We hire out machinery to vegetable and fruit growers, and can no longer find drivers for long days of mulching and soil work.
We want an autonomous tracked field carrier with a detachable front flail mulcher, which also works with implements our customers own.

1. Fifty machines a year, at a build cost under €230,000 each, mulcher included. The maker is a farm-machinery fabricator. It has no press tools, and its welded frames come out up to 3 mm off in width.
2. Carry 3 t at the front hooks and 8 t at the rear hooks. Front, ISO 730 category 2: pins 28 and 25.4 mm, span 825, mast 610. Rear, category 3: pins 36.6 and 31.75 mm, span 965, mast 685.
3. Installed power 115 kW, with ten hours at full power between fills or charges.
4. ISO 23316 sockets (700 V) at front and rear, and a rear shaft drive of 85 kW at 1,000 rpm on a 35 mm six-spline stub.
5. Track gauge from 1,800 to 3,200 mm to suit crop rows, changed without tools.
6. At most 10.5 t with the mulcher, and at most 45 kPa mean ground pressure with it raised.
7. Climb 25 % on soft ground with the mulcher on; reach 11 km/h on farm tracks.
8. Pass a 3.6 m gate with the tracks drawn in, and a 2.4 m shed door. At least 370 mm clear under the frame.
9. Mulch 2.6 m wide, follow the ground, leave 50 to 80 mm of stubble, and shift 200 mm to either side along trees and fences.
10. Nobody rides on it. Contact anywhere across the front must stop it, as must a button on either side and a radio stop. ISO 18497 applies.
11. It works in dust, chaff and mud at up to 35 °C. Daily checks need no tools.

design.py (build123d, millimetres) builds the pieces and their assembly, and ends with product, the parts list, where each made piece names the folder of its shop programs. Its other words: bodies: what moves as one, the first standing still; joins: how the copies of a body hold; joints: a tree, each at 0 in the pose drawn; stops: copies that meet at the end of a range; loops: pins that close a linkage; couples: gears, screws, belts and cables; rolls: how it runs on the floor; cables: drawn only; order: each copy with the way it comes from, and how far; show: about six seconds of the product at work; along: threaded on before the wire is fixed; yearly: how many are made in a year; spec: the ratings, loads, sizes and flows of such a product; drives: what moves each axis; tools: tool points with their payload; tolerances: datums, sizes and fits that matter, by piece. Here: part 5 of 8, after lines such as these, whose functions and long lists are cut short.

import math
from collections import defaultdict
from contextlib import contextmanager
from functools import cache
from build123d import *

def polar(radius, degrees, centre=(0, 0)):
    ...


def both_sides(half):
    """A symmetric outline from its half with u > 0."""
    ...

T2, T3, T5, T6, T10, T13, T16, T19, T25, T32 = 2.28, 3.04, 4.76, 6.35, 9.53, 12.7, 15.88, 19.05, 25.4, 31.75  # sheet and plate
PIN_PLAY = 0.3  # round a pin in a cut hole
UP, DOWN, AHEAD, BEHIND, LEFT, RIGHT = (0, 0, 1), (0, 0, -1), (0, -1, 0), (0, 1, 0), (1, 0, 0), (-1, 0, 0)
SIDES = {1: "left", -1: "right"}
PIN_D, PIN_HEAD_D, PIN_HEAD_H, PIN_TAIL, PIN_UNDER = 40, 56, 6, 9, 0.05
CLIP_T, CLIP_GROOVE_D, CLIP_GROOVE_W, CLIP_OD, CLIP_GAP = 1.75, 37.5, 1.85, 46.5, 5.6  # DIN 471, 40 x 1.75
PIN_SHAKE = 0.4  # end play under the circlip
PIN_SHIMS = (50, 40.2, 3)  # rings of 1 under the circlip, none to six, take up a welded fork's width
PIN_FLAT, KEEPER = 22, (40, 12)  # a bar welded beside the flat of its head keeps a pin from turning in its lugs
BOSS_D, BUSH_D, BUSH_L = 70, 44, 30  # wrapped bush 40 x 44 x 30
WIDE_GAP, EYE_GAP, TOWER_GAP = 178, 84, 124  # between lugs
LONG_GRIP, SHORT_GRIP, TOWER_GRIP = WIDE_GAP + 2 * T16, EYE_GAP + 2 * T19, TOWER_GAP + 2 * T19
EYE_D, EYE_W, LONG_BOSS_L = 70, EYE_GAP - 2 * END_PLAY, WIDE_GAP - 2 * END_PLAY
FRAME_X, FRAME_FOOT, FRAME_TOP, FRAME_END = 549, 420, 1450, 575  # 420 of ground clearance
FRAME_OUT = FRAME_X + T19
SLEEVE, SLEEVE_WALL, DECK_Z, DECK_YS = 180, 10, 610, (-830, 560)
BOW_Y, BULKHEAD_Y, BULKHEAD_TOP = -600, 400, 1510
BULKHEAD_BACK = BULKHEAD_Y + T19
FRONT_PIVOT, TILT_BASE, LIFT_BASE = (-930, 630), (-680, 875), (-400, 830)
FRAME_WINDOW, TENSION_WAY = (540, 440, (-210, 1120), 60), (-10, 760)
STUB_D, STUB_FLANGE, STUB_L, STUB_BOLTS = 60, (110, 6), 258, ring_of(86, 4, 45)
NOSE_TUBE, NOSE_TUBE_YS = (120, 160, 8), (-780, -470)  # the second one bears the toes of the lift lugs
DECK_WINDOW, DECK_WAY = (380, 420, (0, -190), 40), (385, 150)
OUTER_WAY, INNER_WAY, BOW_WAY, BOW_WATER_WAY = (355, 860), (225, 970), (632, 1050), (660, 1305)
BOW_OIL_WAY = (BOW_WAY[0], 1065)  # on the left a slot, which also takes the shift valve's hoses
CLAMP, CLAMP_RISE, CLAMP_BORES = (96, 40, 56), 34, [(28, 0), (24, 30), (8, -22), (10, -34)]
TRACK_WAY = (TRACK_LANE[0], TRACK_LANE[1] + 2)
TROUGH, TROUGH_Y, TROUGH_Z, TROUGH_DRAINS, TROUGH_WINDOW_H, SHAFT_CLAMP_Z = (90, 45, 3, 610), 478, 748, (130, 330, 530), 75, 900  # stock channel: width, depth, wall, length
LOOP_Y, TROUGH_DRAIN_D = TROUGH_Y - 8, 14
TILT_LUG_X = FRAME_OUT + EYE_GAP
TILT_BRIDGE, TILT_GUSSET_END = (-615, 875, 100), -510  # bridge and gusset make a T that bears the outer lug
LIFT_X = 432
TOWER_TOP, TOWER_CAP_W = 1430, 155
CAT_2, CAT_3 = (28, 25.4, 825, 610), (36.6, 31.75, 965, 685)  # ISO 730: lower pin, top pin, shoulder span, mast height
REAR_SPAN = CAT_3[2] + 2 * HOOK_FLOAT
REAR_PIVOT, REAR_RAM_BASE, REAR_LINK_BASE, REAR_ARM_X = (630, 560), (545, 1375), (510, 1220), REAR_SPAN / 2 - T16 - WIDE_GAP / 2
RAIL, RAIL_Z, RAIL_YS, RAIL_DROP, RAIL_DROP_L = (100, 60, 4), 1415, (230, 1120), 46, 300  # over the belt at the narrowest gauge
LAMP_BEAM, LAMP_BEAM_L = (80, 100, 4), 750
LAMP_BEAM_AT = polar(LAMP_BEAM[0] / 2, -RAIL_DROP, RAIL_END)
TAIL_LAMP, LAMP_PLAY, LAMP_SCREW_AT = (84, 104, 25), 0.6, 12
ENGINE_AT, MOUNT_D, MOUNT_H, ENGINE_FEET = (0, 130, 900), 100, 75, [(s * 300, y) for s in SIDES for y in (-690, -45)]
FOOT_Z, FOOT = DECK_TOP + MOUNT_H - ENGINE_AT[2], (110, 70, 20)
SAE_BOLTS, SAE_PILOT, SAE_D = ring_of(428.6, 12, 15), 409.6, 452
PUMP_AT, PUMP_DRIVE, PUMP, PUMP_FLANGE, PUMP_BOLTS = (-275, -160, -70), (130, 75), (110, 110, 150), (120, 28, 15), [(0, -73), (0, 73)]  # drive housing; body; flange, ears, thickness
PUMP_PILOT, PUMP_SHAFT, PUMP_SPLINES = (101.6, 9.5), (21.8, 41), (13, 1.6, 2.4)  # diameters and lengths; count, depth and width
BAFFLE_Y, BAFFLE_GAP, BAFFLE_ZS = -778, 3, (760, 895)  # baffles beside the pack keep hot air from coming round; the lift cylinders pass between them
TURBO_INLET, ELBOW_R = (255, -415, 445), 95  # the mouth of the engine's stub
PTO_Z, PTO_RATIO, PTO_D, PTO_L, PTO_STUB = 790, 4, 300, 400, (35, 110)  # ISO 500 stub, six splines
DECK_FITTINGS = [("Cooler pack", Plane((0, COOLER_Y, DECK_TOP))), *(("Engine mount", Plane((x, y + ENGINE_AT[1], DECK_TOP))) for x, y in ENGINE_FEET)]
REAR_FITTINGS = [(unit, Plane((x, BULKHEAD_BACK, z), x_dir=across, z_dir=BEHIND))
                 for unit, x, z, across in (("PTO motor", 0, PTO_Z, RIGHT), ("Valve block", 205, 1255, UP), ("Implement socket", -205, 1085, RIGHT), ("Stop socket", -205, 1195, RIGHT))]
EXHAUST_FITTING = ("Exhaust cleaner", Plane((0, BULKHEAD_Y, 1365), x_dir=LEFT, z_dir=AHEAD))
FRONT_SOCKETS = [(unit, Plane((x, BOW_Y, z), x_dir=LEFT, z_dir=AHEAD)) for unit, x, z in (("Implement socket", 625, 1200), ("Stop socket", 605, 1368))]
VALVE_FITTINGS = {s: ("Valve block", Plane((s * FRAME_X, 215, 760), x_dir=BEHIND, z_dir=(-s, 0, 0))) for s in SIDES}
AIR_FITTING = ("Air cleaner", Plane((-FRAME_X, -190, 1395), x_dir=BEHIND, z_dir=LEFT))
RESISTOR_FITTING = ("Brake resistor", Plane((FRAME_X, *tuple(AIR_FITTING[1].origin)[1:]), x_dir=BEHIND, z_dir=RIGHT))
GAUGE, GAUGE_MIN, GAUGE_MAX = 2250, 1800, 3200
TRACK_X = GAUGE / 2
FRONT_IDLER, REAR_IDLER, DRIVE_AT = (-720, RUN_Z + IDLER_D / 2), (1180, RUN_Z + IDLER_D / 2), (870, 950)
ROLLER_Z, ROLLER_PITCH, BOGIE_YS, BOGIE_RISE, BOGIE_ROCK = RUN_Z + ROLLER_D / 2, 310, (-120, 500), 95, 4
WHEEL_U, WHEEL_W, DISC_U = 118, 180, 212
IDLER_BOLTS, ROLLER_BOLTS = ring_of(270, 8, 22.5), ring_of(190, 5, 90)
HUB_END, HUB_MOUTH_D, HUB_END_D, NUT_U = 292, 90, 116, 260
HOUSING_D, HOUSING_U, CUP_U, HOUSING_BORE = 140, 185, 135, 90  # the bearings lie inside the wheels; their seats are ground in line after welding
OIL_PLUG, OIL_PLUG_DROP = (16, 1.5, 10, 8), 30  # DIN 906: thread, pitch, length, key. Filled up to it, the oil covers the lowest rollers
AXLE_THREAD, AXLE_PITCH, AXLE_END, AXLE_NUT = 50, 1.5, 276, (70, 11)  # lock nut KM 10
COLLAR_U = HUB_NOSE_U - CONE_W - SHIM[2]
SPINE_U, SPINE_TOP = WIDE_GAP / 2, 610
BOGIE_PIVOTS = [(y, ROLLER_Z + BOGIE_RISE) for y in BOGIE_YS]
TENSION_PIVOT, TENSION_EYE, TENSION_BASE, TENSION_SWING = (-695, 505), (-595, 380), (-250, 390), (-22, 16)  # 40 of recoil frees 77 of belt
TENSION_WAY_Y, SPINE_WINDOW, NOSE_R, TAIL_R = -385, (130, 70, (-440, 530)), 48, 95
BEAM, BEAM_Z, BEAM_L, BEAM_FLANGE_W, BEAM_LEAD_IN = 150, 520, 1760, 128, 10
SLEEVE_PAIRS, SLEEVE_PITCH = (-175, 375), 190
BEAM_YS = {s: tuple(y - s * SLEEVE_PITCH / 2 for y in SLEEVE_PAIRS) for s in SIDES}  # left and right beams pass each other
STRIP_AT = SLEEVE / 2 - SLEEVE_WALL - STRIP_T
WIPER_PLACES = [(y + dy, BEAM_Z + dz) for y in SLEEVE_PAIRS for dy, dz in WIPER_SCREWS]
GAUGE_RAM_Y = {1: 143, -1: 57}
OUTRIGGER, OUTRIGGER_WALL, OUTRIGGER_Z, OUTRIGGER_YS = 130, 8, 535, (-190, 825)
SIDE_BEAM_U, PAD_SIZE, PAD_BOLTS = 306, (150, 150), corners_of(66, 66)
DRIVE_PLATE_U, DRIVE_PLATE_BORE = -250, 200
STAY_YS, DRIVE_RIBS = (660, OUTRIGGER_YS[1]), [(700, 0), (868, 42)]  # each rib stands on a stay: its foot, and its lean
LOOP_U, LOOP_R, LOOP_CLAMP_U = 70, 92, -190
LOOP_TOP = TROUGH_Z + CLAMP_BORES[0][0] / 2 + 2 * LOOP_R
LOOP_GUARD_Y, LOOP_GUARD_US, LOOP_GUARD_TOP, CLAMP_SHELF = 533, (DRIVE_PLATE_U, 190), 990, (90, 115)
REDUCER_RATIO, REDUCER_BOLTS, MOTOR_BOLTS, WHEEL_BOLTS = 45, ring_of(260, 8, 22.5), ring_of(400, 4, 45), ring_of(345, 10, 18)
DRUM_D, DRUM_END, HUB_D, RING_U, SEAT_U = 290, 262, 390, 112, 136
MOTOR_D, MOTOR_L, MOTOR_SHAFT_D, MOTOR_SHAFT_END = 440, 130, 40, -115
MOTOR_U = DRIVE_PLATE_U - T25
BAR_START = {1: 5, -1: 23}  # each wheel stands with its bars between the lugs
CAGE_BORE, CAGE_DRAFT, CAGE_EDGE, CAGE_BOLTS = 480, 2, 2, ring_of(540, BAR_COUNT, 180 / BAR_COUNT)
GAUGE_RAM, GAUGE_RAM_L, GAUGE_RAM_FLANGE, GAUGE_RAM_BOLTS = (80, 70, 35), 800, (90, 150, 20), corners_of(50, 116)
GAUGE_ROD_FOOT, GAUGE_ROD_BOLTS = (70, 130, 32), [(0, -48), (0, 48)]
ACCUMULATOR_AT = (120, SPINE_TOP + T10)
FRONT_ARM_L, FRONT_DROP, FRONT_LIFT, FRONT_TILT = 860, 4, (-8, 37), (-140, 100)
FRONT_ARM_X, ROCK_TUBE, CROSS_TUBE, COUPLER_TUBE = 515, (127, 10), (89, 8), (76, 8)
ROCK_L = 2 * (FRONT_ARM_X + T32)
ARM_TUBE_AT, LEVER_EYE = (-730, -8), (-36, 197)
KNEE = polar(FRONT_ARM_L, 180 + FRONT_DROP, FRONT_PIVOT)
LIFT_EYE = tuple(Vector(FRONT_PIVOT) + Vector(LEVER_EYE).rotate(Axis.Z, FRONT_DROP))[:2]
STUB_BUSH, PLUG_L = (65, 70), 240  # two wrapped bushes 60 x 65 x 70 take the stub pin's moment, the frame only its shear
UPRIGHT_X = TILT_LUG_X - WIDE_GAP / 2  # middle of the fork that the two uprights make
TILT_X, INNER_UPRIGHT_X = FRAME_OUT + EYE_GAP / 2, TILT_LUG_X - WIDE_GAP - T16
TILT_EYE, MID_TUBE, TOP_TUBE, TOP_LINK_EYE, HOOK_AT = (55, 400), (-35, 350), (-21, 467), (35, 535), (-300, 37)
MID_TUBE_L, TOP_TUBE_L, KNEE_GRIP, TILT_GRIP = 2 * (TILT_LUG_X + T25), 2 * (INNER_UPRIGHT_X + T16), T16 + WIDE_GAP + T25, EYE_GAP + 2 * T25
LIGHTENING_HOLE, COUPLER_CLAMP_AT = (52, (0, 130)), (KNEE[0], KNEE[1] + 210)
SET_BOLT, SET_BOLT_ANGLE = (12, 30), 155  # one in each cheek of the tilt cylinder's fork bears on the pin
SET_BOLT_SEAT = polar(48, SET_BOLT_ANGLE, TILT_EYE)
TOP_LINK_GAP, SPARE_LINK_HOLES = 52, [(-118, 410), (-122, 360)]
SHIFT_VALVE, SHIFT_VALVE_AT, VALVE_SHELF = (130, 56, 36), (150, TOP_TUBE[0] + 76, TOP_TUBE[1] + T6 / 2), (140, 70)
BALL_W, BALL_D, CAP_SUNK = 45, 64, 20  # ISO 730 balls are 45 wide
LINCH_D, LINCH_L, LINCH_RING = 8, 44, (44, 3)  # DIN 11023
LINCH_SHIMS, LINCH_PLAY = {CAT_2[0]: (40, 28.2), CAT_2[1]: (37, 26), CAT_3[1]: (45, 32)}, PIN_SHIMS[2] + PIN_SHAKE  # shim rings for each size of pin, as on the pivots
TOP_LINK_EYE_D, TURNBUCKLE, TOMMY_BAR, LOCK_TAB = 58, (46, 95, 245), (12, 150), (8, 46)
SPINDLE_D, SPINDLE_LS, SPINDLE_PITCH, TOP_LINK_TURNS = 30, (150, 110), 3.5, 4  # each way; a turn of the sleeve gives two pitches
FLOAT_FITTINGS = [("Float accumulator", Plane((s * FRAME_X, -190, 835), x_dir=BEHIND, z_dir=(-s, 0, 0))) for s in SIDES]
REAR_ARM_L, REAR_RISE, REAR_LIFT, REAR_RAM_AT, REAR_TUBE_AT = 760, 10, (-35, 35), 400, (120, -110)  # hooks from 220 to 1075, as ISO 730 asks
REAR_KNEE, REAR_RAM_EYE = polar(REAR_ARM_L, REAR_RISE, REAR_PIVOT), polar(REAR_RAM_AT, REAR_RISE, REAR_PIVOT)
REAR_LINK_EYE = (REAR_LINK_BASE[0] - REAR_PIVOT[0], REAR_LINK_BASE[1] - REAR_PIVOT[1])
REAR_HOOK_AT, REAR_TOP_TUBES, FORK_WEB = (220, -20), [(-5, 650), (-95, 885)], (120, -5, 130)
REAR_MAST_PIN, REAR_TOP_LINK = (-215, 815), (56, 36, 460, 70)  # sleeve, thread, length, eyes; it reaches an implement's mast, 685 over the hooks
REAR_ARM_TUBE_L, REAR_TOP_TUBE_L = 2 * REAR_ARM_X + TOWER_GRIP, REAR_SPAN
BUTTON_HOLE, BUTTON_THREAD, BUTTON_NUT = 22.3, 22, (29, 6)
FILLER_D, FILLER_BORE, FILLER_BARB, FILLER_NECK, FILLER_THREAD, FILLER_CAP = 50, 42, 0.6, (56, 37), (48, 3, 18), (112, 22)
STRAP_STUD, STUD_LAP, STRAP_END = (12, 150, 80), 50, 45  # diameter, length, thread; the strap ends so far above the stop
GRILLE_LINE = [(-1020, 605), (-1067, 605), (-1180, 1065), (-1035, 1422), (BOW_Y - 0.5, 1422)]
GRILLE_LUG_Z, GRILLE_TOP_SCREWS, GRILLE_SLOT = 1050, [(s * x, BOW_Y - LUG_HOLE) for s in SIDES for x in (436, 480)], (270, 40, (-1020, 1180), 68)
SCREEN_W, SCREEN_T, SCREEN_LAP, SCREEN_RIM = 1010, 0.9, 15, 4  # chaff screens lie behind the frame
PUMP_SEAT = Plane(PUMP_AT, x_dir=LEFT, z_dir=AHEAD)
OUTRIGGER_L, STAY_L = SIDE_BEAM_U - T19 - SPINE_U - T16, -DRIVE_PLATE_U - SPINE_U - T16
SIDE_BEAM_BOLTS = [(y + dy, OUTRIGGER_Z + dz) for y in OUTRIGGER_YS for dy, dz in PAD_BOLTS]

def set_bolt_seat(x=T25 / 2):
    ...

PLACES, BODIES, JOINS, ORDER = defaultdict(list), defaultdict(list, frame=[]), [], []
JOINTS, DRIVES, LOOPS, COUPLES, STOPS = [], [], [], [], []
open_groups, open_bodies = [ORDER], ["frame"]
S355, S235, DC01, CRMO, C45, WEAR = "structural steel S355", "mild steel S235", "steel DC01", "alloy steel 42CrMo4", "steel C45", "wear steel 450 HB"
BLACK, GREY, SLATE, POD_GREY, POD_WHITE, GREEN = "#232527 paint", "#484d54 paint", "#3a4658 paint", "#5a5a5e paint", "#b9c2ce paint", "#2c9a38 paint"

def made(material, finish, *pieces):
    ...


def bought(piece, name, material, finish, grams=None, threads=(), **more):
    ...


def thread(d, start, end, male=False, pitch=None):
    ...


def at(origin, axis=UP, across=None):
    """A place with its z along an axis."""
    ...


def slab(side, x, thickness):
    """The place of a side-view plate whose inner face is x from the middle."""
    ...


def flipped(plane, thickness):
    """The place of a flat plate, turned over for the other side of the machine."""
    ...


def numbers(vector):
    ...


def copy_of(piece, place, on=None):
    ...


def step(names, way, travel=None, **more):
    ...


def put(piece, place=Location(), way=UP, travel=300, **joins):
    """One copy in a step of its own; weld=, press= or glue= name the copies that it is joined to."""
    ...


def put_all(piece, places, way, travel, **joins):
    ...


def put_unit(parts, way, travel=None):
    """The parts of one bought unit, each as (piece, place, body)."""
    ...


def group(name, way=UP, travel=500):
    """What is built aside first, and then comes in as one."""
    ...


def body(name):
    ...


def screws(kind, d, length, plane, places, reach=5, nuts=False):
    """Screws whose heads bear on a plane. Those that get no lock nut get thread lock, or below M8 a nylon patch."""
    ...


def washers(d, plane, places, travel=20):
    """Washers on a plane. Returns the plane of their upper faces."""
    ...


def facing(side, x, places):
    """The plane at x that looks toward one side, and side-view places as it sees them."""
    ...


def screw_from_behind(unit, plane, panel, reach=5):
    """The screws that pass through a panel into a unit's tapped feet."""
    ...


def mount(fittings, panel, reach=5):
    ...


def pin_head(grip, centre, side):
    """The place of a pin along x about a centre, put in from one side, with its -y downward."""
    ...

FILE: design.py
def weld_keeper(lug, grip, centre, side):
    put("Pin keeper", pin_head(grip, centre, side) * Pos(0, -PIN_FLAT - PIN_PLAY - KEEPER[1] / 2), (side, 0, 0), 10, weld=lug)


def pinned(piece, grip, centre, side):
    """A pin, its shims and its circlip."""
    head, shimmed = pin_head(grip, centre, side), grip + PIN_SHIMS[2]
    name = put(piece, head, (side, 0, 0), grip + 25)
    put("Pin shims", head * Pos(0, 0, -shimmed), (-side, 0, 0), 15)
    clip = put("Circlip", head * Pos(0, 0, -shimmed - PIN_SHAKE - (CLIP_GROOVE_W + CLIP_T) / 2), (-side, 0, 0), 15)
    JOINS.append([clip, name, "snap"])
    return name


def bushed(boss, centre, length):
    for side in SIDES:
        put("Pivot bush", at(Vector(centre) + Vector(side * (length / 2 - BUSH_L), 0, 0), (side, 0, 0)), (side, 0, 0), 40, press=boss)


def hinge(name, on, moves, point, limits=None, axis=LEFT, **more):
    JOINTS.append({"name": name, "type": "hinge", "on": on, "moves": moves, "at": numbers(point), "axis": numbers(axis), **({"range": list(limits)} if limits else {}), **more})


def slide(name, on, moves, point, axis, limits, **more):
    JOINTS.append({"name": name, "type": "slide", "on": on, "moves": moves, "at": numbers(point), "axis": numbers(axis), "range": list(limits), **more})


made(CRMO, "zinc steel", "Long pin", "Short pin", "Tower pin", "Tilt pin")
made(S355, GREY, "Long boss", "Pin keeper")
bought("Circlip", "shaft circlip DIN 471 40 x 1.75, groove 37.5 x 1.85", "spring steel", "blackened spring steel", 6)
bought("Pin shims", "pack of DIN 988 shim rings, 40 x 50 x 3 in all", "steel", "steel", 17)
bought("Grommet", "cable grommet 40 x 50, groove 9.5", "rubber EPDM", "black rubber", 16)
bought("Frame grommet", "cable grommet 70 x 80, groove 19", "rubber EPDM", "black rubber", 42)
bought("Bulkhead grommet", "oval cable grommet for a slot 110 x 44, groove 19", "rubber EPDM", "black rubber", 48)
bought("Cable clamp", "weld-on cable clamp with rubber-lined jaws, bores 28, 24, 10 and 8", "steel", "black paint", 420)
bought("Pivot bush", "wrapped composite bush 40 x 44 x 30", "steel, lined with bronze and PTFE", "bronze", 60)


made(S355, BLACK, "Gauge sleeve", "Nose tube", "Deck", "Bulkhead", "Tower cap", "Front bow", "Lift lug", "Belly plate", "Wiper plate", "Deck baffle", "Cable trough")
made("phenolic laminate", "black plastic", "Wear strip")
made(S355, GREY, "Frame side", "Tilt lug", "Tilt bridge", "Tilt gusset", "Stub seat", "Hitch tower", "Link lug")
made(S355, SLATE, "Rear rail", "Rail drop", "Lamp beam")
PTO = f"liquid-cooled PTO gear motor 700 V 100 kW, {PTO_RATIO}:1, 955 N m rated, 1200 rpm, with resolver and shield"
bought("Tail lamp", "LED marker lamp 24 V 2 W, plug for tube 100 x 80 x 4", "PC", "white plastic", 150,
       [thread(6, ((LAMP_BEAM[0] - LAMP_PLAY) / 2 - LAMP_BEAM[2], 0, -LAMP_SCREW_AT), (LAMP_BEAM[0] / 2 - LAMP_BEAM[2] - 15, 0, -LAMP_SCREW_AT))])
bought("Engine", "diesel engine 4.1 l, four cylinders, Stage V, 115 kW, 610 N m, with gear-driven SAE B auxiliary drive 1:1 for 200 N m, control unit with run input and urea dosing outputs, starter and alternator 24 V 100 A", "cast iron", "#3c4046 paint", 420000,
       [thread(10, (x, 0, z), (x, -22, z)) for x, z in SAE_BOLTS] + [thread(12, *(numbers(PUMP_SEAT.from_local_coords((*p, z))) for z in (0, -25))) for p in PUMP_BOLTS])
bought("Generator", "liquid-cooled permanent-magnet generator 700 V 115 kW, SAE 3, with torsional coupling and resolver", "aluminium", "aluminium", 130000)
bought("Hydraulic pump", "hydraulic gear pump 41 cm3, 85 l/min at 2200 rpm, 210 bar, 150 N m, SAE B flange and splined shaft", "cast iron", "black paint", 9500)
bought("Engine mount", "bonded engine mount 100 x 75, M16, two tapped holes", "steel and natural rubber", "black rubber", 1100, [thread(16, (0, 0, MOUNT_H), (0, 0, MOUNT_H - 26))])
bought("Cooler pack", "cooler pack for water, charge air, oil and electrics, with reversing fan 660 mm 700 V 7 kW 4.5 m3/s and water pump for the electrics 24 V 150 W", "aluminium", "black paint", 85000)
bought("Brake resistor", "liquid-cooled brake resistor with chopper, 700 V link, cuts in at 760 V, 30 kW, 100 kW for 5 s", "aluminium", "aluminium", 9000)
bought("Exhaust cleaner", "exhaust treatment unit, particle filter and SCR catalyst, in an insulating jacket, with jacketed inlet pipe", "stainless steel 304", "stainless steel", 55000)
bought("Air cleaner", "dry air cleaner, 9 m3/min, with inlet bend and outlet of 90", "PP", "black plastic", 5000)
bought("Intake elbow", "rubber hose elbow 90 degrees, bore 90, with two worm-drive clips", "rubber EPDM", "black rubber", 420)
bought("Valve block", "proportional valve block, 85 l/min, 210 bar, closed centre, with float position on the lift sections, dump valve, 24 V coils on a supply of their own, CAN, stroke encoder inputs", "cast iron", "black paint", 38000)
bought("Implement socket", "implement socket ISO 23316, 700 V 150 A, with interlock contacts and ISO 11783 bus contacts", "aluminium", "#e0661c plastic", 1500)
bought("Stop socket", "sealed socket for the stop circuit, 12 poles: two test channels, 24 V, safety CAN; with coded blanking plug", "aluminium", "#d9b300 plastic", 220)
bought("PTO motor", PTO, "aluminium", GREY, 110000)
bought("PTO shaft", PTO, "steel", "steel", 35000)


def lug_pair(piece, x, gap, thickness, place=Location(), way=UP, travel=300, **joins):
    """Two side-view plates about x, by the side of the gap that they stand on."""
    return {s: put(piece, Pos(x, 0, 0) * slab(s, gap / 2, thickness) * place, way, travel, **joins) for s in SIDES}


def build_frame():
    with group("main frame"):
        first = put("Frame side", slab(-1, FRAME_X, T19))
        tubes = [put("Gauge sleeve", Pos(0, y, BEAM_Z), RIGHT, 1200, weld=first) for ys in BEAM_YS.values() for y in ys]
        for y, pair in zip(SLEEVE_PAIRS, (tubes[::2], tubes[1::2])):
            put("Belly plate", Pos(0, y, BEAM_Z - SLEEVE / 2 - T10), DOWN, weld=[first, *pair])
        tubes += [put("Nose tube", Pos(0, y, DECK_Z - NOSE_TUBE[1] / 2), DOWN, weld=first) for y in NOSE_TUBE_YS]
        sides = {-1: first, 1: put("Frame side", slab(1, FRAME_X, T19), LEFT, weld=tubes)}
        deck = put("Deck", Pos(0, 0, DECK_Z), UP, 900, weld=[*sides.values(), *tubes])
        for side, plate in sides.items():
            put("Cable clamp", at((side * FRAME_X, LOOP_Y, SHAFT_CLAMP_Z), (-side, 0, 0), BEHIND), (-side, 0, 0), 60, weld=plate)
            put("Cable trough", Pos(side * (FRAME_OUT + TROUGH[3] / 2), TROUGH_Y, TROUGH_Z - TROUGH[2]) * Rot(0, 0, 90 - 90 * side), (side, 0, 0), 60, weld=plate)
        bulkhead = put("Bulkhead", Location(), UP, 900, weld=[deck, *sides.values()])
        bow = put("Front bow", Pos(0, BOW_Y, 0), AHEAD, weld=sides.values())
        put_all("Cover lug", [Pos(x, BOW_Y, GRILLE_LINE[-1][1] - T10) * Rot(0, 0, 180) for x, _ in GRILLE_TOP_SCREWS], AHEAD, 50, weld=bow)
        lugs = lug_pair("Link lug", 0, EYE_GAP, T19, way=BEHIND, weld=bulkhead)
        weld_keeper(lugs[1], SHORT_GRIP, (0, *REAR_LINK_BASE), 1)
        towers = {side: lug_pair("Hitch tower", side * REAR_ARM_X, WIDE_GAP, T16, way=BEHIND, weld=[bulkhead, deck]) for side in SIDES}
        put("Tower cap", Pos(0, BULKHEAD_BACK, TOWER_TOP), BEHIND, weld=[bulkhead, *(p for pair in (lugs, sides, *towers.values()) for p in pair.values())])
        for side, plate in sides.items():
            out, rail_x = (side, 0, 0), side * (FRAME_OUT + RAIL[0] / 2)
            weld_keeper(towers[side][side], LONG_GRIP, (side * REAR_ARM_X, *REAR_PIVOT), side)
            weld_keeper(towers[side][-side], LONG_GRIP, (side * REAR_ARM_X, *REAR_RAM_BASE), -side)
            weld_keeper(lug_pair("Lift lug", side * LIFT_X, EYE_GAP, T19, weld=deck)[-side], SHORT_GRIP, (side * LIFT_X, *LIFT_BASE), -side)
            put("Deck baffle", Pos(0, BAFFLE_Y, 0) * Rot(0, 0, 90 - 90 * side), UP, 100, weld=deck)
            put("Stub seat", at((side * FRAME_X, *FRONT_PIVOT), out), out, 40, weld=plate)
            bridge = put("Tilt bridge", Pos(side * TILT_X, *TILT_BRIDGE[:2]), out, weld=plate)
            gusset = put("Tilt gusset", Pos(side * TILT_X, *TILT_BRIDGE[:2]), out, weld=[plate, bridge])
            weld_keeper(put("Tilt lug", slab(side, TILT_LUG_X, T19), out, weld=[bridge, gusset]), SHORT_GRIP, (side * TILT_X, *TILT_BASE), side)
            rail = put("Rear rail", Pos(rail_x, RAIL_YS[1], RAIL_Z) * Rot(0, 0, 90), out, weld=plate)
            drop = put("Rail drop", Pos(rail_x, RAIL_YS[1], RAIL_Z) * Rot(-RAIL_DROP, 0, 0) * Rot(0, 0, -90), BEHIND, weld=rail)
            put("Lamp beam", Pos(side * (FRAME_OUT - 5 + LAMP_BEAM_L / 2), *LAMP_BEAM_AT) * Rot(-RAIL_DROP, 0, 0), BEHIND, weld=drop)
    for y in (*BEAM_YS[1], *BEAM_YS[-1]):
        put_all("Wear strip", [Pos(0, y, BEAM_Z) * Rot(90 * k, 0, 0) * Pos(0, 0, STRIP_AT) for k in range(4)], LEFT, 1200)
    for side in sides:
        put_all("Wiper plate", [Pos(0, y, BEAM_Z) * slab(side, FRAME_OUT, T5) for y in SLEEVE_PAIRS], (side, 0, 0), 30)
        screws("Button screw", 8, 20, *facing(side, side * (FRAME_OUT + T5), WIPER_PLACES))
        end, out = Pos(side * (FRAME_OUT - 5 + LAMP_BEAM_L), *LAMP_BEAM_AT) * Rot(-RAIL_DROP, 0, 0), (side, 0, 0)
        put("Tail lamp", end * at((0, 0, 0), out), out, 40)
        screws("Cap screw", 6, 16, end * at((-side * LAMP_SCREW_AT, LAMP_BEAM[0] / 2, 0), BEHIND), [(0, 0)])
        put("Frame grommet", at((side * FRAME_X, *TENSION_WAY), out), out, 40)
    put_all("Frame grommet", [at((x, BULKHEAD_Y, z), BEHIND) for x, z in both_sides([OUTER_WAY, INNER_WAY])], BEHIND, 40)
    put_all("Bulkhead grommet", [at((x, BULKHEAD_Y, z), BEHIND, UP) for x, z in both_sides([TRACK_WAY])], BEHIND, 40)
    put_all("Grommet", [Pos(side * DECK_WAY[0], DECK_WAY[1], DECK_Z) for side in SIDES], UP, 30)
    put_all("Grommet", [at((x, BOW_Y, z), BEHIND) for x, z in ((-BOW_WAY[0], BOW_WAY[1]), BOW_WATER_WAY)], BEHIND, 30)
    put("Wide grommet", at((BOW_OIL_WAY[0], BOW_Y, BOW_OIL_WAY[1]), BEHIND, UP), BEHIND, 30)
    mount(DECK_FITTINGS[1:], T10)
    mount([*VALVE_FITTINGS.values(), *FLOAT_FITTINGS], T19)
    mount(FRONT_SOCKETS, T10)
    motor, shaft = put_unit([("PTO motor", REAR_FITTINGS[0][1], None), ("PTO shaft", REAR_FITTINGS[0][1], "PTO shaft")], BEHIND, 400)
    screw_from_behind(*REAR_FITTINGS[0], T19)
    for socket in REAR_FITTINGS[2:]:
        put(*socket, BEHIND, 400)
        screw_from_behind(*socket, T19)
    hinge("PTO", "frame", "PTO shaft", (0, BULKHEAD_BACK + PTO_L, PTO_Z), axis=BEHIND)
    DRIVES.append({"joint": "PTO", "by": [motor, shaft], "rated": 955, "peak": 1400, "speed": 7200})


def build_power_unit():
    engine = Pos(*ENGINE_AT)
    with group("power unit", [(0, 0, 20), (0, -1700, 0)]):
        put("Engine", engine)
        generator = engine * at((0, 0, 0), BEHIND, RIGHT)
        put("Generator", generator, BEHIND, 50)
        screws("Cap screw", 10, 30, generator * Pos(0, 0, 15), SAE_BOLTS, 230)
        pump = engine * PUMP_SEAT.location
        put("Hydraulic pump", pump, [(0, -PUMP_SHAFT[1] - 2, 0), (-150, 0, 0)])
        screws("Cap screw", 12, 35, pump * Pos(0, 0, PUMP_FLANGE[2]), PUMP_BOLTS)
    for foot in ENGINE_FEET:
        screws("Hex bolt", 16, 40, engine * Pos(0, 0, FOOT_Z + FOOT[2]), [foot])


def build_engine_bay():
    put(*REAR_FITTINGS[1], BEHIND, 200)  # once the hitch is pinned
    screw_from_behind(*REAR_FITTINGS[1], T19)
    put(*DECK_FITTINGS[0], UP, 1100)
    screw_from_behind(*DECK_FITTINGS[0], T10)
    for (unit, plane), reach in ((EXHAUST_FITTING, 250), (AIR_FITTING, 5), (RESISTOR_FITTING, 5)):
        put(unit, plane, UP, 450)
        screw_from_behind(unit, plane, T19, reach)
    put("Intake elbow", Pos(Vector(ENGINE_AT) + Vector(TURBO_INLET)), UP, 60, clamp="Engine-1")


made(S355, BLACK, "Outer spine", "Left inner spine", "Right inner spine", "Spine lid", "Spine floor", "Bogie plate", "Tension link", "Beam cap", "Outrigger", "Drive stay", "Outrigger pad",
     "Loop guard", "Clamp shelf", "Axle housing", "Idler rim", "Roller rim", "Idler disc", "Roller disc")
made(WEAR, BLACK, "Beam flange", "Beam web")
made(S355, POD_GREY, "Side beam", "Side beam strap")
made(S355, GREEN, "Left drive plate", "Right drive plate", "Drive rib", "Drive disc", "Wheel guard")
made("ductile iron", GREEN, "Drive cage")
made("ductile iron", GREY, "Idler hub", "Roller hub")
made(S235, "zinc steel", "Hub cap")
made(CRMO, "steel", "Axle")
made("rubber NR", "black rubber", "Idler tyre", "Roller tyre")
BEARING = "taper roller bearing 33112, 60 x 100 x 30"
REDUCER = f"planetary hub reducer {REDUCER_RATIO}:1, 15 kN m, two stages, with taper roller bearings and face seal"
TRACK_MOTOR = "liquid-cooled axial-flux motor 700 V 55 kW, 150 N m rated, 300 N m peak, 4800 rpm, with resolver, separate two-channel speed sensor and spring-applied brake 350 N m 24 V"
bought("Bearing cup", BEARING, "bearing steel 100Cr6", "ground steel", 280)
bought("Bearing cone", BEARING, "bearing steel 100Cr6", "ground steel", 640)
bought("Axle seal", "cassette seal 80 x 100 x 12/13.5, NBR, with its own running sleeve, three dirt lips and labyrinth", "rubber NBR", "black rubber", 130)
bought("Oil plug", "taper screw plug DIN906 M16x1.5, steel, hexagon socket 8", S235, "blackened steel", 12, [thread(OIL_PLUG[0], (0, 0, 0), (0, 0, -OIL_PLUG[2]), True, OIL_PLUG[1])])
bought("Axle shim", "shim ring 60 x 75 x 1, steel, DIN 988", "steel", "steel", 12)
bought("Axle nut", "slotted shaft nut KM 10, M50 x 1.5, set with thread lock", "steel", "steel", 140, [thread(AXLE_THREAD, (0, 0, 0), (0, 0, AXLE_NUT[1]), pitch=AXLE_PITCH)])
bought("Rubber track", "endless rubber track belt with steel cord, 610 wide, 38 drive lugs 60 high", "rubber", "black rubber", 290000)
bought("Reducer spindle", REDUCER, "ductile iron", GREEN, 55000, [thread(20, (*p, DRIVE_PLATE_U), (*p, DRIVE_PLATE_U + 32)) for p in REDUCER_BOLTS])
bought("Reducer hub", REDUCER, "ductile iron", GREEN, 75000, [thread(20, (*p, SEAT_U), (*p, SEAT_U - 36)) for p in WHEEL_BOLTS])
bought("Reducer gears", REDUCER, "case-hardening steel", "steel", 30000)
bought("Track motor stator", TRACK_MOTOR, "aluminium", "aluminium", 42000)
bought("Track motor rotor", TRACK_MOTOR, "steel", "steel", 14000)
bought("Track brake", TRACK_MOTOR, "steel", "blackened steel", 11000)
bought("Accumulator", "diaphragm accumulator 1.4 l, nitrogen, 210 bar, on its charging block with lock valve in the supply port", "steel", "#2b3a8c paint", 6500)


def cylinder(kind, size, barrel_grams, rod_grams, fittings="eye bushes, load-holding valve"):
    name = f"hydraulic cylinder {size}, 210 bar, with {fittings} and stroke encoder"
    bought(f"{kind} barrel", name, "steel", GREY, barrel_grams)
    bought(f"{kind} rod", name, "steel, hard chromed", "chrome", rod_grams)
    return name


def put_cylinder(kind, name, x, base, eye, way=UP, travel=300, ports=1):
    """A cylinder between two pins of the side view; its barrel and rod are bodies named after it."""
    axis = Vector(0, eye[0] - base[0], eye[1] - base[1]).normalized()
    across = (ports if axis.Y < 0 else -ports, 0, 0)
    return put_unit([(f"{kind} barrel", at((x, *base), axis, across), f"{name} barrel"), (f"{kind} rod", at((x, *eye), axis, across), f"{name} rod")], way, travel)


def cylinder_joints(name, x, base, eye, on, lever, pivot, swing):
    """The cylinder swings on its base pin, slides, and closes a loop with the lever that it turns about a pivot."""
    radius, start = math.dist(eye, pivot), math.degrees(math.atan2(eye[1] - pivot[1], eye[0] - pivot[0]))
    strokes = sorted(round(math.dist(polar(radius, start + a, pivot), base) - math.dist(eye, base), 1) for a in swing)
    hinge(f"{name} swivel", on, f"{name} barrel", (x, *base))
    slide(f"{name} stroke", f"{name} barrel", f"{name} rod", (x, *eye), Vector(0, eye[0] - base[0], eye[1] - base[1]).normalized(), strokes)
    LOOPS.append({"between": [f"{name} rod", lever], "at": [x, *eye], "axis": list(LEFT)})


cylinder("Tension", "80/45 x 100", 7000, 3900, "eye bushes")  # open to its accumulator, so that the idler springs back
bought("Gauge coupling", cylinder("Gauge", "70/35 x 700, front flange", 11000, 8200, "floating rod coupling, load-holding valve"), "steel", GREY, 1900)


def weld_housing(x, centre, end, way, travel, plates):
    """An axle housing, with its oil plug toward the rear (end 1) or the front (-1)."""
    return put("Axle housing", at((x, *centre), LEFT, (0, *polar(1, -90 + end * (90 - OIL_PLUG_DROP)))), way, travel, weld=plates)


def place_of(copy):
    piece, number = copy.rsplit("-", 1)
    return PLACES[piece][int(number) - 1]


def build_axle(name, kind, x, centre, housing):
    """Bearings, seals, axle, hubs and oil plug in a welded housing. Returns the step that bolts on one of the twin wheels."""
    bolts, d = (IDLER_BOLTS, 20) if kind == "Idler" else (ROLLER_BOLTS, 16)
    ends = {s: at((x, *centre), (s, 0, 0)) for s in SIDES}

    def fit_bearing(s):
        cup, cone = put_unit([("Bearing cup", ends[s] * Pos(0, 0, CUP_U), None), ("Bearing cone", ends[s] * Pos(0, 0, CUP_U), name)], (s, 0, 0), 140)
        JOINS.append([cup, housing, "press"])
        put("Axle seal", ends[s] * Pos(0, 0, HOUSING_U) * Rot(180, 0, 0), (s, 0, 0), 120, press=housing)
        return cone

    cone = fit_bearing(-1)
    with body(name), group(f"{name} axle", LEFT, 2 * AXLE_END):
        axle = put("Axle", ends[1], press=cone)
        for s, end in ends.items():
            put("Axle shim", end * Pos(0, 0, COLLAR_U), (s, 0, 0), 140)
    JOINS.append([axle, fit_bearing(1), "press"])
    with body(name):
        for s, end in ends.items():
            hub = put(f"{kind} hub", end, (s, 0, 0), 180, press=axle)
            put("Axle nut", end * Pos(0, 0, NUT_U), (s, 0, 0), 70)
            put("Hub cap", end * Pos(0, 0, HUB_END), (s, 0, 0), 20, press=hub)
    port = Plane(place_of(housing) * at((HOUSING_D / 2 - 1, 0, 0), LEFT))
    put("Oil plug", port, port.z_dir, 20)
    hinge(name, open_bodies[-1], name, (x, *centre))

    def fit_wheel(s):
        middle = ends[s] * Pos(0, 0, WHEEL_U + WHEEL_W / 2)
        with body(name):
            with group(f"{name} wheel {SIDES[s]}", (s, 0, 0), 200):
                rim = put(f"{kind} rim", middle * Rot(0, 90, 0))
                put(f"{kind} disc", ends[s] * Pos(0, 0, DISC_U), (s, 0, 0), 100, weld=rim)
                tyre = put(f"{kind} tyre", middle, (s, 0, 0), 200, overmould=rim)
            screws("Hex bolt", d, 35, ends[s] * Pos(0, 0, DISC_U + T13), bolts)
        return tyre

    return fit_wheel


ROAD_WHEELS = []


def build_gauge_beam(side, y, spine):
    """A box that is welded up, and then pushed through the inner spine. Returns its four plates."""
    inward, tip = (-side, 0, 0), Pos(side * (TRACK_X + SPINE_U - BEAM_L), y, BEAM_Z) * Rot(0, 0, 90 - 90 * side)
    with group(f"{SIDES[side]} gauge beam at {y:g}", inward, 220):
        low = put("Beam flange", tip * Pos(0, 0, (T25 - BEAM) / 2), weld=spine)
        webs = put_all("Beam web", [tip * Pos(0, s * (BEAM - T16) / 2, 0) for s in SIDES], UP, 100, weld=[low, spine])
        high = put("Beam flange", tip * Pos(0, 0, (BEAM - T25) / 2), UP, 100, weld=[*webs, spine])
        put("Beam cap", tip * at((0, 0, 0), RIGHT), inward, 30, weld=[low, high])
    return [low, high, *webs]

def build_track(side):
    hand, x, out = SIDES[side], side * TRACK_X, (side, 0, 0)
    inward, track, wheels = (-side, 0, 0), f"{hand} track", {}
    plate = lambda u, t: slab(side, TRACK_X + u, t)
    on_drive = at((x, *DRIVE_AT), out)
    on_wheel = on_drive * Rot(0, 0, BAR_START[side])
    with body(track), group(f"{hand} track unit", out, 1700):
        with group(f"{hand} track frame"):
            inner = put(f"{hand.title()} inner spine", plate(-SPINE_U - T16, T16))
            beams = [build_gauge_beam(side, y, inner) for y in BEAM_YS[side]]
            outer = put("Outer spine", plate(SPINE_U, T16), out, weld=[*beams[0], *beams[1]])
            for pin in (*BOGIE_PIVOTS, TENSION_PIVOT, TENSION_BASE):
                weld_keeper(outer, LONG_GRIP, (x, *pin), side)
            tail_housing = weld_housing(x, REAR_IDLER, 1, out, 300, [inner, outer])
            put("Spine floor", Pos(x, 0, BEAM_Z - BEAM / 2 - T10), BEHIND, 1100, weld=[inner, outer])
            lid = put("Spine lid", Pos(x, 0, 0), UP, weld=[inner, outer])
            stays = [put("Drive stay", Pos(side * (TRACK_X + DRIVE_PLATE_U + STAY_L / 2), y, OUTRIGGER_Z), inward, weld=inner) for y in STAY_YS]
            carrier = put(f"{hand.title()} drive plate", plate(MOTOR_U, T25), inward, 1500, weld=[*stays, *beams[1]])
            guard = put("Loop guard", Pos(x, LOOP_GUARD_Y + T5 * (side < 0), 0) * Rot(0, 0, 90 - 90 * side), UP, weld=[lid, carrier])
            shelf = put("Clamp shelf", Pos(x + side * (DRIVE_PLATE_U + CLAMP_SHELF[0] / 2), LOOP_GUARD_Y, LOOP_TOP - CLAMP_RISE - T6), UP, 100, weld=guard)
            put("Cable clamp", at((x + side * LOOP_CLAMP_U, LOOP_Y, LOOP_TOP - CLAMP_RISE), UP, BEHIND), UP, 100, weld=shelf)
            for stay, (y, lean) in zip(stays, DRIVE_RIBS):
                foot = Plane(Pos(TRACK_X + DRIVE_PLATE_U, y, OUTRIGGER_Z + OUTRIGGER / 2) * Rot(90 - lean, 0, 0))
                put("Drive rib", foot if side > 0 else flipped(foot, T19), UP, weld=[stay, carrier])
            for y in OUTRIGGER_YS:
                tube = put("Outrigger", Pos(side * (TRACK_X + SPINE_U + T16 + OUTRIGGER_L / 2), y, OUTRIGGER_Z), out, weld=outer)
                put("Outrigger pad", Pos(0, y, OUTRIGGER_Z) * plate(SIDE_BEAM_U - T19, T19), out, weld=tube)
        mount([("Accumulator", Plane((x, *ACCUMULATOR_AT)))], T10)
        put("Grommet", Pos(x, TENSION_WAY_Y, SPINE_TOP), UP, 30)
        wheels[f"{hand} rear idler"] = build_axle(f"{hand} rear idler", "Idler", x, REAR_IDLER, tail_housing)

        link, ram = f"{hand} tension link", f"{hand} tension"
        with body(link), group(f"{hand} tensioner", DOWN, 400):
            housing = weld_housing(x, FRONT_IDLER, -1, out, 300, [])
            cheeks = {s: put("Tension link", Pos(x, 0, 0) * slab(s, EYE_GAP / 2, T19), (s, 0, 0), 200, weld=housing) for s in SIDES}
            weld_keeper(cheeks[side], SHORT_GRIP, (x, *TENSION_EYE), side)
            bushed(put("Long boss", at((x, *TENSION_PIVOT), LEFT), out, weld=cheeks.values()), (x, *TENSION_PIVOT), LONG_BOSS_L)
            by = put_cylinder("Tension", ram, x, TENSION_BASE, TENSION_EYE, BEHIND, 150)
            pinned("Short pin", SHORT_GRIP, (x, *TENSION_EYE), side)
        for pin in (TENSION_PIVOT, TENSION_BASE):
            pinned("Long pin", LONG_GRIP, (x, *pin), side)
        with body(link):
            wheels[f"{hand} front idler"] = build_axle(f"{hand} front idler", "Idler", x, FRONT_IDLER, housing)
        hinge(ram, track, link, (x, *TENSION_PIVOT), TENSION_SWING)
        cylinder_joints(ram, x, TENSION_BASE, TENSION_EYE, track, link, TENSION_PIVOT, TENSION_SWING)
        DRIVES.append({"joint": ram, "by": by, "rated": 9200, "peak": 12200, "speed": 5, "brake": True})  # 73 and 97 kN on a lever of 127; 33 kN in the belt

        for place, (y, z) in zip(("front", "rear"), BOGIE_PIVOTS):
            bogie = f"{hand} {place} bogie"
            with body(bogie), group(bogie, DOWN, 200):
                rocker = put("Bogie plate", Pos(x, y, ROLLER_Z))
                centres = [(y + s * ROLLER_PITCH / 2, ROLLER_Z) for s in (-1, 1)]
                housings = [weld_housing(x, c, end, DOWN, 300, rocker) for c, end in zip(centres, (-1, 1))]
                bushed(put("Long boss", at((x, y, z), LEFT), out, weld=rocker), (x, y, z), LONG_BOSS_L)
                for k, (centre, housing) in enumerate(zip(centres, housings)):
                    wheels[f"{hand} {place} roller {k + 1}"] = build_axle(f"{hand} {place} roller {k + 1}", "Roller", x, centre, housing)
            pinned("Long pin", LONG_GRIP, (x, y, z), side)
            hinge(bogie, track, bogie, (x, y, z), (-BOGIE_ROCK, BOGIE_ROCK), holds_by="load")
            STOPS.extend({"joint": bogie, "at": a, "between": [h, outer]} for a, h in zip((-BOGIE_ROCK, BOGIE_ROCK), housings))

        drive, rotor = f"{hand} drive wheel", f"{hand} motor rotor"
        _, hub, gears = put_unit([("Reducer spindle", on_drive, track), ("Reducer hub", on_wheel, drive), ("Reducer gears", on_drive, rotor)], out, 600)
        screws("Cap screw", 20, 50, on_drive * Pos(0, 0, MOTOR_U) * Rot(180, 0, 0), REDUCER_BOLTS)
        on_motor = on_drive * Pos(0, 0, MOTOR_U)
        stator, shaft, _ = put_unit([("Track motor stator", on_motor, track), ("Track motor rotor", on_motor, rotor), ("Track brake", on_motor, track)], inward, 200)
        JOINS.append([shaft, gears, "press"])  # a sliding spline; the motor's own bearings locate the rotor
        screws("Cap screw", 12, 120, on_motor * Pos(0, 0, 30 - MOTOR_L) * Rot(180, 0, 0), MOTOR_BOLTS)
        with body(drive):
            with group(f"{hand} cage wheel", out, 450):
                cage = put("Drive cage", on_wheel)
                put("Drive disc", on_wheel * Pos(0, 0, SEAT_U), out, 40)
                screws("Hex bolt", 16, 35, on_wheel * Pos(0, 0, SEAT_U + T16), CAGE_BOLTS)
            screws("Hex bolt", 20, 45, on_wheel * Pos(0, 0, SEAT_U + T16), WHEEL_BOLTS)
        tyres = {name: {-side: fit(-side)} for name, fit in wheels.items()}
        belt = copy_of("Rubber track", Pos(x, 0, 0))
        step([belt], None, 0, in_place="wound")  # the endless belt is pushed on from outside together with the cage wheel, the idler drawn back
        for name, fit in wheels.items():
            tyres[name][side] = fit(side)
        with group(f"{hand} side beam", out, 100):
            beam = put("Side beam", plate(SIDE_BEAM_U, T19))
            put("Wheel guard", plate(SIDE_BEAM_U - T10, T10), inward, weld=beam)
            put("Side beam strap", plate(SIDE_BEAM_U + T19, T5), out, weld=beam)
        face, places = facing(side, side * (TRACK_X + SIDE_BEAM_U + T19), SIDE_BEAM_BOLTS)
        screws("Cap screw", 16, 45, washers(16, face, places), places)

    ram_at = (GAUGE_RAM_Y[side], BEAM_Z)
    with body(track):
        for bolt in GAUGE_ROD_BOLTS:
            screws("Hex bolt", 16, 50, at((side * (TRACK_X - SPINE_U - T16 - GAUGE_ROD_FOOT[2]), *ram_at), inward), [bolt], 250)
    slide(f"{hand} gauge", "frame", track, (x, *ram_at), out, ((GAUGE_MIN - GAUGE) / 2, (GAUGE_MAX - GAUGE) / 2))
    hinge(f"{hand} drive", track, drive, (x, *DRIVE_AT))
    hinge(f"{hand} motor", track, rotor, (x, *DRIVE_AT))
    DRIVES.append({"joint": f"{hand} drive", "by": [stator, shaft], "rated": 6400, "peak": 12800, "speed": 636, "brake": True})
    COUPLES.append({"follows": f"{hand} motor", "drive": f"{hand} drive", "ratio": -REDUCER_RATIO, "between": [gears, hub], "unit": True})
    for name, twins in tyres.items():
        COUPLES.append({"follows": name, "drive": f"{hand} drive", "between": [twins[-side], cage], "belt": belt})
    ROAD_WHEELS.append([f"{hand} rear idler", tyres[f"{hand} rear idler"][-side]])


def build_gauge_cylinder(side):
    hand, out, ram_at = SIDES[side], (side, 0, 0), (GAUGE_RAM_Y[side], BEAM_Z)
    flange = at((side * (FRAME_OUT + GAUGE_RAM_FLANGE[2]), *ram_at), out)
    foot = at((side * (TRACK_X - SPINE_U - T16), *ram_at), out)
    *by, _ = put_unit([("Gauge barrel", flange, None), ("Gauge rod", foot, f"{hand} track"), ("Gauge coupling", foot, f"{hand} track")], out, 850)
    screws("Cap screw", 12, 35, flange, GAUGE_RAM_BOLTS)
    DRIVES.append({"joint": f"{hand} gauge", "by": by, "rated": 55000, "peak": 60000, "speed": 20, "brake": True})  # pulling; the beams rub on their wear strips with 32 kN at the widest gauge


made(S355, GREY, "Front arm", "Rock tube", "Rock plug", "Lift lever", "Front arm tube", "Outer upright", "Inner upright", "Coupler mid tube", "Coupler top tube", "Fork lug", "Top link lug", "Valve shelf", "Valve guard",
     "Rear arm", "Rear arm tube", "Short boss", "Rear upright", "Rear mast", "Fork web", "Mast spacer", "Rear top tube", "Rear link", "Arm tube cap", "Coupler tube cap")
made(CRMO, "zinc steel", "Stub pin", "Knee pin")
bought("Stub bush", "wrapped composite bush 60 x 65 x 70", "steel, lined with bronze and PTFE", "bronze", 260)
for hand in SIDES.values():
    bought(f"{hand.title()} front hook", f"weld-on lower link hook with ball, category 2, {hand}", S355, GREY, 7000)
bought("Rear hook", "weld-on lower link hook, category 3, with ball", S355, GREY, 7000)
bought("Lower link pin", "lower link pin with twist stop, category 2, 28 x 85", "steel", "zinc steel", 500)
bought("Top link pin", "top link pin with twist stop, category 2, 25.4 x 80", "steel", "zinc steel", 450)
bought("Linch pin", "linch pin 8 x 44 with spring clip ring, DIN 11023", "spring steel", "zinc steel", 30)
for piece, (outside, bore) in zip(("Lower link pin", "Top link pin", "Rear top pin"), LINCH_SHIMS.values()):
    bought(f"{piece} shims", f"pack of DIN 988 shim rings, {bore:.0f} x {outside} x {PIN_SHIMS[2]} in all", "steel", "steel", 15)
for piece, grams, ends, male in (("Top link sleeve", 1300, TURNBUCKLE[1:], False), ("Top link eye", 1450, (30, SPINDLE_LS[0]), True), ("Top link spindle", 1250, (-30, -SPINDLE_LS[1]), True)):
    bought(piece, "turnbuckle top link, category 2, self-locking M30 left- and right-hand ends, with lock nut", "steel", "zinc steel", grams, [thread(SPINDLE_D, *((0, 0, z) for z in ends), male, SPINDLE_PITCH)])
bought("Rear top link", "turnbuckle top link, category 3, M36, with lock nut", "steel", "zinc steel", 8000)
bought("Rear top pin", "top link pin with twist stop, category 3, 31.75 x 125", "steel", "zinc steel", 1000)
bought("Shift valve", "4/3 directional valve 24 V 30 W, 20 l/min, 210 bar, CAN, with hand lever, stroke encoder input and two push-pull couplers", "steel", "zinc steel", 2400)
cylinder("Tilt", "85/50 x 240", 16000, 11000)
cylinder("Front lift", "100/50 x 155", 14000, 8000, "eye bushes, load-holding valve on the rod side, direct port for a float valve")
bought("Float accumulator", "diaphragm accumulator 1.4 l, nitrogen 35 bar, on its block with leak-free float valve 24 V and pressure sensor", "steel", "#2b3a8c paint", 7000)
cylinder("Rear lift", "100/45 x 445", 22000, 11000)


def linch_pinned(piece, diameter, grip, centre, side):
    head = pin_head(grip, centre, side)
    pin = put(piece, head, (side, 0, 0), grip + 30)
    put(f"{piece} shims", head * Pos(0, 0, -grip - PIN_SHIMS[2]), (-side, 0, 0), 30)
    put("Linch pin", head * Pos(0, (CAT_2[0] - diameter) / 2, -grip - LINCH_D / 2 - LINCH_PLAY), Plane(head).y_dir, 60, snap=pin)


def capped(tube, cap, length):
    """Closes both ends of a tube, a little inside its mouth."""
    for side in SIDES:
        put(cap, place_of(tube) * at((side * (length / 2 - CAP_SUNK - T5), 0, 0), (side, 0, 0)), (side, 0, 0), 40, weld=tube)
    return tube


def build_front_lift_cylinders():
    for side, hand in SIDES.items():
        by = put_cylinder("Front lift", f"{hand} front lift", side * LIFT_X, LIFT_BASE, LIFT_EYE, AHEAD, 700)
        pinned("Short pin", SHORT_GRIP, (side * LIFT_X, *LIFT_BASE), -side)
    DRIVES.append({"joint": "front lift", "by": by, "rated": 45000, "peak": 49000, "speed": 15, "brake": True})  # both cylinders pull 124 kN on levers of 182 to 200; "by" names one


def build_front_hitch():
    arm, coupler = Pos(0, *FRONT_PIVOT) * Rot(FRONT_DROP, 0, 0), Pos(0, *KNEE)
    eye = (KNEE[0] + TILT_EYE[0], KNEE[1] + TILT_EYE[1])
    with body("front arms"), group("front arms", AHEAD, 500):
        tube = put("Rock tube", arm)
        cross = None
        for side in SIDES:
            out = (side, 0, 0)
            levers = [put("Lift lever", slab(side, x, T19) * arm, out, 250, weld=tube) for x in (LIFT_X - EYE_GAP / 2 - T19, LIFT_X + EYE_GAP / 2)]
            weld_keeper(levers[0], SHORT_GRIP, (side * LIFT_X, *LIFT_EYE), -side)
            plate = put("Front arm", slab(side, FRONT_ARM_X, T32) * arm, out, 100, weld=[tube, cross] if cross else tube)
            cross = cross or capped(put("Front arm tube", arm * Pos(0, *ARM_TUBE_AT), RIGHT, 100, weld=plate), "Arm tube cap", ROCK_L)
            middle = at((side * (ROCK_L - PLUG_L) / 2, *FRONT_PIVOT), out)
            with group(f"rock plug {SIDES[side]}", out, PLUG_L + 20):
                plug = put("Rock plug", middle, weld=tube)
                put("Stub bush", middle * Pos(0, 0, STUB_BUSH[1] - PLUG_L / 2), (-side, 0, 0), 80, press=plug)
            put("Long boss", at((side * UPRIGHT_X, *KNEE), LEFT), out, 200, weld=plate)
        for k, side in enumerate(SIDES):
            put("Stub bush", at((side * ROCK_L / 2, *FRONT_PIVOT), (side, 0, 0)), (side, 0, 0), 80, press=f"Rock plug-{k + 1}")
            bushed(f"Long boss-{len(PLACES['Long boss']) - 1 + k}", (side * UPRIGHT_X, *KNEE), LONG_BOSS_L)
    for side, hand in SIDES.items():
        stub = at((side * FRAME_OUT, *FRONT_PIVOT), (side, 0, 0))
        put("Stub pin", stub, (side, 0, 0), STUB_L + 10)
        screws("Button screw", 8, 20, stub * Pos(0, 0, STUB_FLANGE[1]), STUB_BOLTS)
        with body("front arms"):
            pinned("Short pin", SHORT_GRIP, (side * LIFT_X, *LIFT_EYE), -side)
        cylinder_joints(f"{hand} front lift", side * LIFT_X, LIFT_BASE, LIFT_EYE, "frame", "front arms", FRONT_PIVOT, [-a for a in FRONT_LIFT])
    hinge("front lift", "frame", "front arms", (0, *FRONT_PIVOT), FRONT_LIFT, RIGHT)

    with body("coupler"), group("coupler", AHEAD, 200):
        tubes = [capped(put("Coupler mid tube", coupler * Pos(0, *MID_TUBE)), "Coupler tube cap", MID_TUBE_L)]
        lugs = [put("Top link lug", slab(s, TOP_LINK_GAP / 2, T13) * coupler, (s, 0, 0), 700, weld=tubes[0]) for s in SIDES]
        tubes.append(capped(put("Coupler top tube", coupler * Pos(0, *TOP_TUBE), LEFT, 600, weld=lugs), "Coupler tube cap", TOP_TUBE_L))
        for side, hand in SIDES.items():
            out = (side, 0, 0)
            upright = put("Inner upright", slab(side, INNER_UPRIGHT_X, T16) * coupler, out, 250, weld=tubes)
            put("Fork lug", slab(side, FRAME_OUT - T25, T25) * coupler, out, 200, weld=tubes[0])
            outer = put("Outer upright", slab(side, TILT_LUG_X, T25) * coupler, out, 100, weld=tubes[0])
            weld_keeper(outer, TILT_GRIP, (side * TILT_X, *eye), side)
            if side > 0:
                put("Cable clamp", at((TILT_LUG_X, *COUPLER_CLAMP_AT), RIGHT, UP), RIGHT, 40, weld=outer)
            put(f"{hand.title()} front hook", coupler * Pos(side * INNER_UPRIGHT_X, *HOOK_AT), AHEAD, 200, weld=upright)
        put("Valve guard", coupler * Pos(0, TOP_TUBE[0] - COUPLER_TUBE[0] / 2, 0), AHEAD, 50, weld=tubes[1])
        put("Valve shelf", coupler * Pos(*SHIFT_VALVE_AT), BEHIND, 50, weld=tubes[1])
    with body("coupler"):
        mount([("Shift valve", Plane(coupler * Pos(*SHIFT_VALVE_AT)))], T6)
    hinge("knee", "front arms", "coupler", (0, *KNEE), (-50, 50), RIGHT)
    for side, hand in SIDES.items():
        x, ram = side * TILT_X, f"{hand} tilt"
        with body("coupler"):
            flange = pin_head(KNEE_GRIP, (side * (INNER_UPRIGHT_X + KNEE_GRIP / 2), *KNEE), side)
            put("Knee pin", flange, (side, 0, 0), KNEE_GRIP + 15)
            screws("Button screw", 8, 20, flange * Pos(0, 0, STUB_FLANGE[1]), STUB_BOLTS)
        by = put_cylinder("Tilt", ram, x, TILT_BASE, eye, [(0, 0, 180), (0, -900, 0), (0, 0, 600)])
        pinned("Short pin", SHORT_GRIP, (x, *TILT_BASE), side)
        with body("coupler"):
            pinned("Tilt pin", TILT_GRIP, (x, *eye), side)
            proud = (PIN_D - PIN_UNDER) / 2 + SET_BOLT[1] - math.dist(SET_BOLT_SEAT, TILT_EYE)
            screws("Hex bolt", *SET_BOLT, coupler * set_bolt_seat(x).offset(proud).location, [(s * (EYE_GAP + T25) / 2, 0) for s in SIDES])
        hinge(f"{ram} swivel", "frame", f"{ram} barrel", (x, *TILT_BASE))
        slide("front tilt" if side > 0 else f"{ram} stroke", f"{ram} barrel", f"{ram} rod", (x, *eye), Vector(0, eye[0] - TILT_BASE[0], eye[1] - TILT_BASE[1]).normalized(), FRONT_TILT)
        LOOPS.append({"between": [f"{ram} rod", "coupler"], "at": [x, *eye], "axis": list(LEFT)})
        if side > 0:
            DRIVES.append({"joint": "front tilt", "by": by, "rated": 140000, "peak": 155000, "speed": 40, "brake": True})  # both cylinders, in parallel; "by" names one


def build_rear_hitch():
    arm, coupler = Pos(0, *REAR_PIVOT) * Rot(REAR_RISE, 0, 0), Pos(0, *REAR_KNEE)
    link_eye, mast_pin = ((REAR_KNEE[0] + y, REAR_KNEE[1] + z) for y, z in (REAR_LINK_EYE, REAR_MAST_PIN))
    for side, hand in SIDES.items():
        by = put_cylinder("Rear lift", f"{hand} rear lift", side * REAR_ARM_X, REAR_RAM_BASE, REAR_RAM_EYE, BEHIND, 400, -1)
        pinned("Long pin", LONG_GRIP, (side * REAR_ARM_X, *REAR_RAM_BASE), -side)
    with body("rear arms"), group("rear arms", [(0, 60, -110), (0, 300, 0)]):
        tube, bosses = capped(put("Rear arm tube", arm * Pos(0, *REAR_TUBE_AT)), "Arm tube cap", REAR_ARM_TUBE_L), {}
        for side in SIDES:
            x, out = side * REAR_ARM_X, (side, 0, 0)
            plates = [put("Rear arm", slab(side, u, T19) * arm, out, 200, weld=tube) for u in (REAR_ARM_X - TOWER_GAP / 2 - T19, REAR_ARM_X + TOWER_GAP / 2)]
            weld_keeper(plates[1], TOWER_GRIP, (x, *REAR_RAM_EYE), side)
            for end in (REAR_PIVOT, REAR_KNEE):
                bosses[(x, *end)] = put("Long boss", at((x, *end), LEFT), out, 200, weld=plates)
        for centre, boss in bosses.items():
            bushed(boss, centre, LONG_BOSS_L)
    for side, hand in SIDES.items():
        x = side * REAR_ARM_X
        pinned("Long pin", LONG_GRIP, (x, *REAR_PIVOT), side)
        with body("rear arms"):
            pinned("Tower pin", TOWER_GRIP, (x, *REAR_RAM_EYE), side)
        cylinder_joints(f"{hand} rear lift", x, REAR_RAM_BASE, REAR_RAM_EYE, "frame", "rear arms", REAR_PIVOT, REAR_LIFT)
    with body("rear link"), group("rear link", BEHIND, 300):
        bar = put("Rear link", Pos(0, *REAR_LINK_BASE) * Rot(REAR_RISE, 0, 0))
        ends = {end: put("Short boss", at((0, *end), LEFT), LEFT, 100, weld=bar) for end in (REAR_LINK_BASE, link_eye)}
        for end, boss in ends.items():
            bushed(boss, (0, *end), EYE_W)
    pinned("Short pin", SHORT_GRIP, (0, *REAR_LINK_BASE), 1)
    with body("rear coupler"):
        with group("rear coupler", BEHIND, 350):
            masts = {-1: put("Rear mast", slab(-1, EYE_GAP / 2, T19) * coupler)}
            tubes = [capped(put("Rear top tube", coupler * Pos(0, *p), LEFT, 600, weld=masts[-1]), "Coupler tube cap", REAR_TOP_TUBE_L) for p in REAR_TOP_TUBES]
            masts[1] = put("Rear mast", slab(1, EYE_GAP / 2, T19) * coupler, LEFT, 500, weld=tubes)
            weld_keeper(masts[1], SHORT_GRIP, (0, *link_eye), 1)
            for side in SIDES:
                x, out = side * REAR_ARM_X, (side, 0, 0)
                put("Mast spacer", slab(side, EYE_GAP / 2 - T16, T16) * Pos(0, *mast_pin), AHEAD, 150, weld=masts[side])
                fork = [put("Rear upright", slab(side, u, T16) * coupler, out, 250, weld=tubes) for u in (REAR_ARM_X - WIDE_GAP / 2 - T16, REAR_ARM_X + WIDE_GAP / 2)]
                put("Fork web", coupler * Pos(x, *FORK_WEB[:2]), BEHIND, 100, weld=fork)
                weld_keeper(fork[1], LONG_GRIP, (x, *REAR_KNEE), side)
                put("Rear hook", coupler * Pos(side * REAR_SPAN / 2 + (0 if side > 0 else -BALL_W), *REAR_HOOK_AT) * Rot(0, 0, 180), out, 100, weld=fork[1])
        for side in SIDES:
            pinned("Long pin", LONG_GRIP, (side * REAR_ARM_X, *REAR_KNEE), side)
    # With no implement, the top link lies on the portal's lower tube
    reach = (REAR_TOP_LINK[0] + COUPLER_TUBE[0]) / 2
    ways = [(y - REAR_MAST_PIN[0], z - REAR_MAST_PIN[1]) for y, z in REAR_TOP_TUBES]
    low, high = (math.degrees(math.atan2(z, y) + s * math.asin(reach / math.hypot(y, z))) for (y, z), s in zip(ways, (1, -1)))
    along = Vector(0, *polar(1, low))
    with body("rear top link"):
        top_link = put("Rear top link", at((0, *mast_pin), along, LEFT), [Vector(0, -along.Z, along.Y) * 10, along * 500])
    with body("rear coupler"):
        pinned("Short pin", SHORT_GRIP, (0, *link_eye), 1)
        linch_pinned("Rear top pin", CAT_3[1], SHORT_GRIP, (0, *mast_pin), 1)
    hinge("rear lift", "frame", "rear arms", (0, *REAR_PIVOT), REAR_LIFT)
    hinge("rear knee", "rear arms", "rear coupler", (0, *REAR_KNEE))
    hinge("rear link swing", "frame", "rear link", (0, *REAR_LINK_BASE))
    swing = (0, round(high - low, 1))
    hinge("rear top link", "rear coupler", "rear top link", (0, *mast_pin), swing, holds_by="hand")
    STOPS.extend({"joint": "rear top link", "at": a, "between": [top_link, tube]} for a, tube in zip(swing, tubes))
    LOOPS.append({"between": ["rear link", "rear coupler"], "at": [0, *link_eye], "axis": list(LEFT)})
    DRIVES.append({"joint": "rear lift", "by": by, "rated": 65000, "peak": 100000, "speed": 15, "brake": True})


made(DC01, POD_WHITE, "Left upper skin", "Right upper skin")
made(DC01, POD_GREY, "Left lower skin", "Right lower skin", "Left pod roof", "Right pod roof", "Left pod shoulder", "Right pod shoulder", "Pod back")
made(S355, GREY, "Hinge knuckle", "Pod hinge post", "Hood hinge post", "Strut foot", "Strut lug", "Cover rib")
made(S235, GREY, "Cover lug", "Peg lug", "Latch keeper", "Grille baffle", "Left pod wall", "Right pod wall", "Mast side", "Mast head", "Mast rung", "Mast cap", "Left grille side", "Right grille side")
made(S235, BLACK, "Left pod floor", "Right pod floor", "Pod rib", "Pod post", "Tank strap", "Tank stop", "Strap pad", "Louvre", "Short louvre")
made(S235, SLATE, "Hood", "Console", "Console end", "Console corner", "Grille brow", "Grille chin")
made("HDPE", "black plastic", "Diesel tank")
made("FR4", "green", "Stop circuit board")
for piece, high, grams in (("Lower chaff screen", 433, 1400), ("Upper chaff screen", 345, 1100)):
    bought(piece, f"slotted steel screen panel {SCREEN_W} x {high} x {SCREEN_T}, slots 3 wide at a pitch of 5", S235, "#38393b paint", grams)
bought("Strap liner", "NBR strip 56 x 4 for tank straps", "rubber NBR", "black rubber", 380)
bought("Tank pad", "NBR pad 330 x 60 x 5", "rubber NBR", "black rubber", 130)
bought("Strap stud", "weld-on strap end M12 x 150 with flattened shank", S235, "zinc steel", 110,
       [thread(STRAP_STUD[0], (0, 0, STUD_LAP - STRAP_STUD[1]), (0, 0, STUD_LAP - STRAP_STUD[1] + STRAP_STUD[2]), True)])
PANEL_THREAD = [thread(BUTTON_THREAD, (0, 0, -14), (0, 0, -0.5), True, 1.5)]
bought("Stop button", "emergency stop button 22 mm, 40 mm head, twist release, 2 NC", "PA6", "red plastic", 56, PANEL_THREAD)
bought("Push button", "push button 22 mm, 1 NO, 24 V", "PA6", "#c9a227 plastic", 35, PANEL_THREAD)
bought("Panel nut", "panel ring nut M22 x 1.5", "PA6", "grey plastic", 4, [thread(BUTTON_THREAD, (0, 0, 0), (0, 0, BUTTON_NUT[1]), pitch=1.5)])
bought("Signal grommet", "oval cable grommet for a slot 230 x 36, groove 9.5", "rubber EPDM", "black rubber", 60)
bought("Wide grommet", "oval cable grommet for a slot 130 x 76, groove 9.5", "rubber EPDM", "black rubber", 44)
bought("Mast grommet", "cable grommet 14 x 24, groove 3", "rubber EPDM", "black rubber", 4)
bought("Filler neck", "snap-in fuel filler neck 50 with seal, level sender and suction pipe", "PA6", "black plastic", 200,
       [thread(FILLER_THREAD[0], (0, 0, FILLER_NECK[1]), (0, 0, FILLER_NECK[1] - FILLER_THREAD[2] - 2), pitch=FILLER_THREAD[1])])
bought("Filler cap", "vented fuel cap with seal, M48 x 3", "PA6", "black plastic", 200, [thread(FILLER_THREAD[0], (0, 0, 0), (0, 0, -FILLER_THREAD[2]), True, FILLER_THREAD[1])])
bought("Work lamp", "LED work lamp 24 V 20 W", "aluminium", "#8b9095 paint", 600)
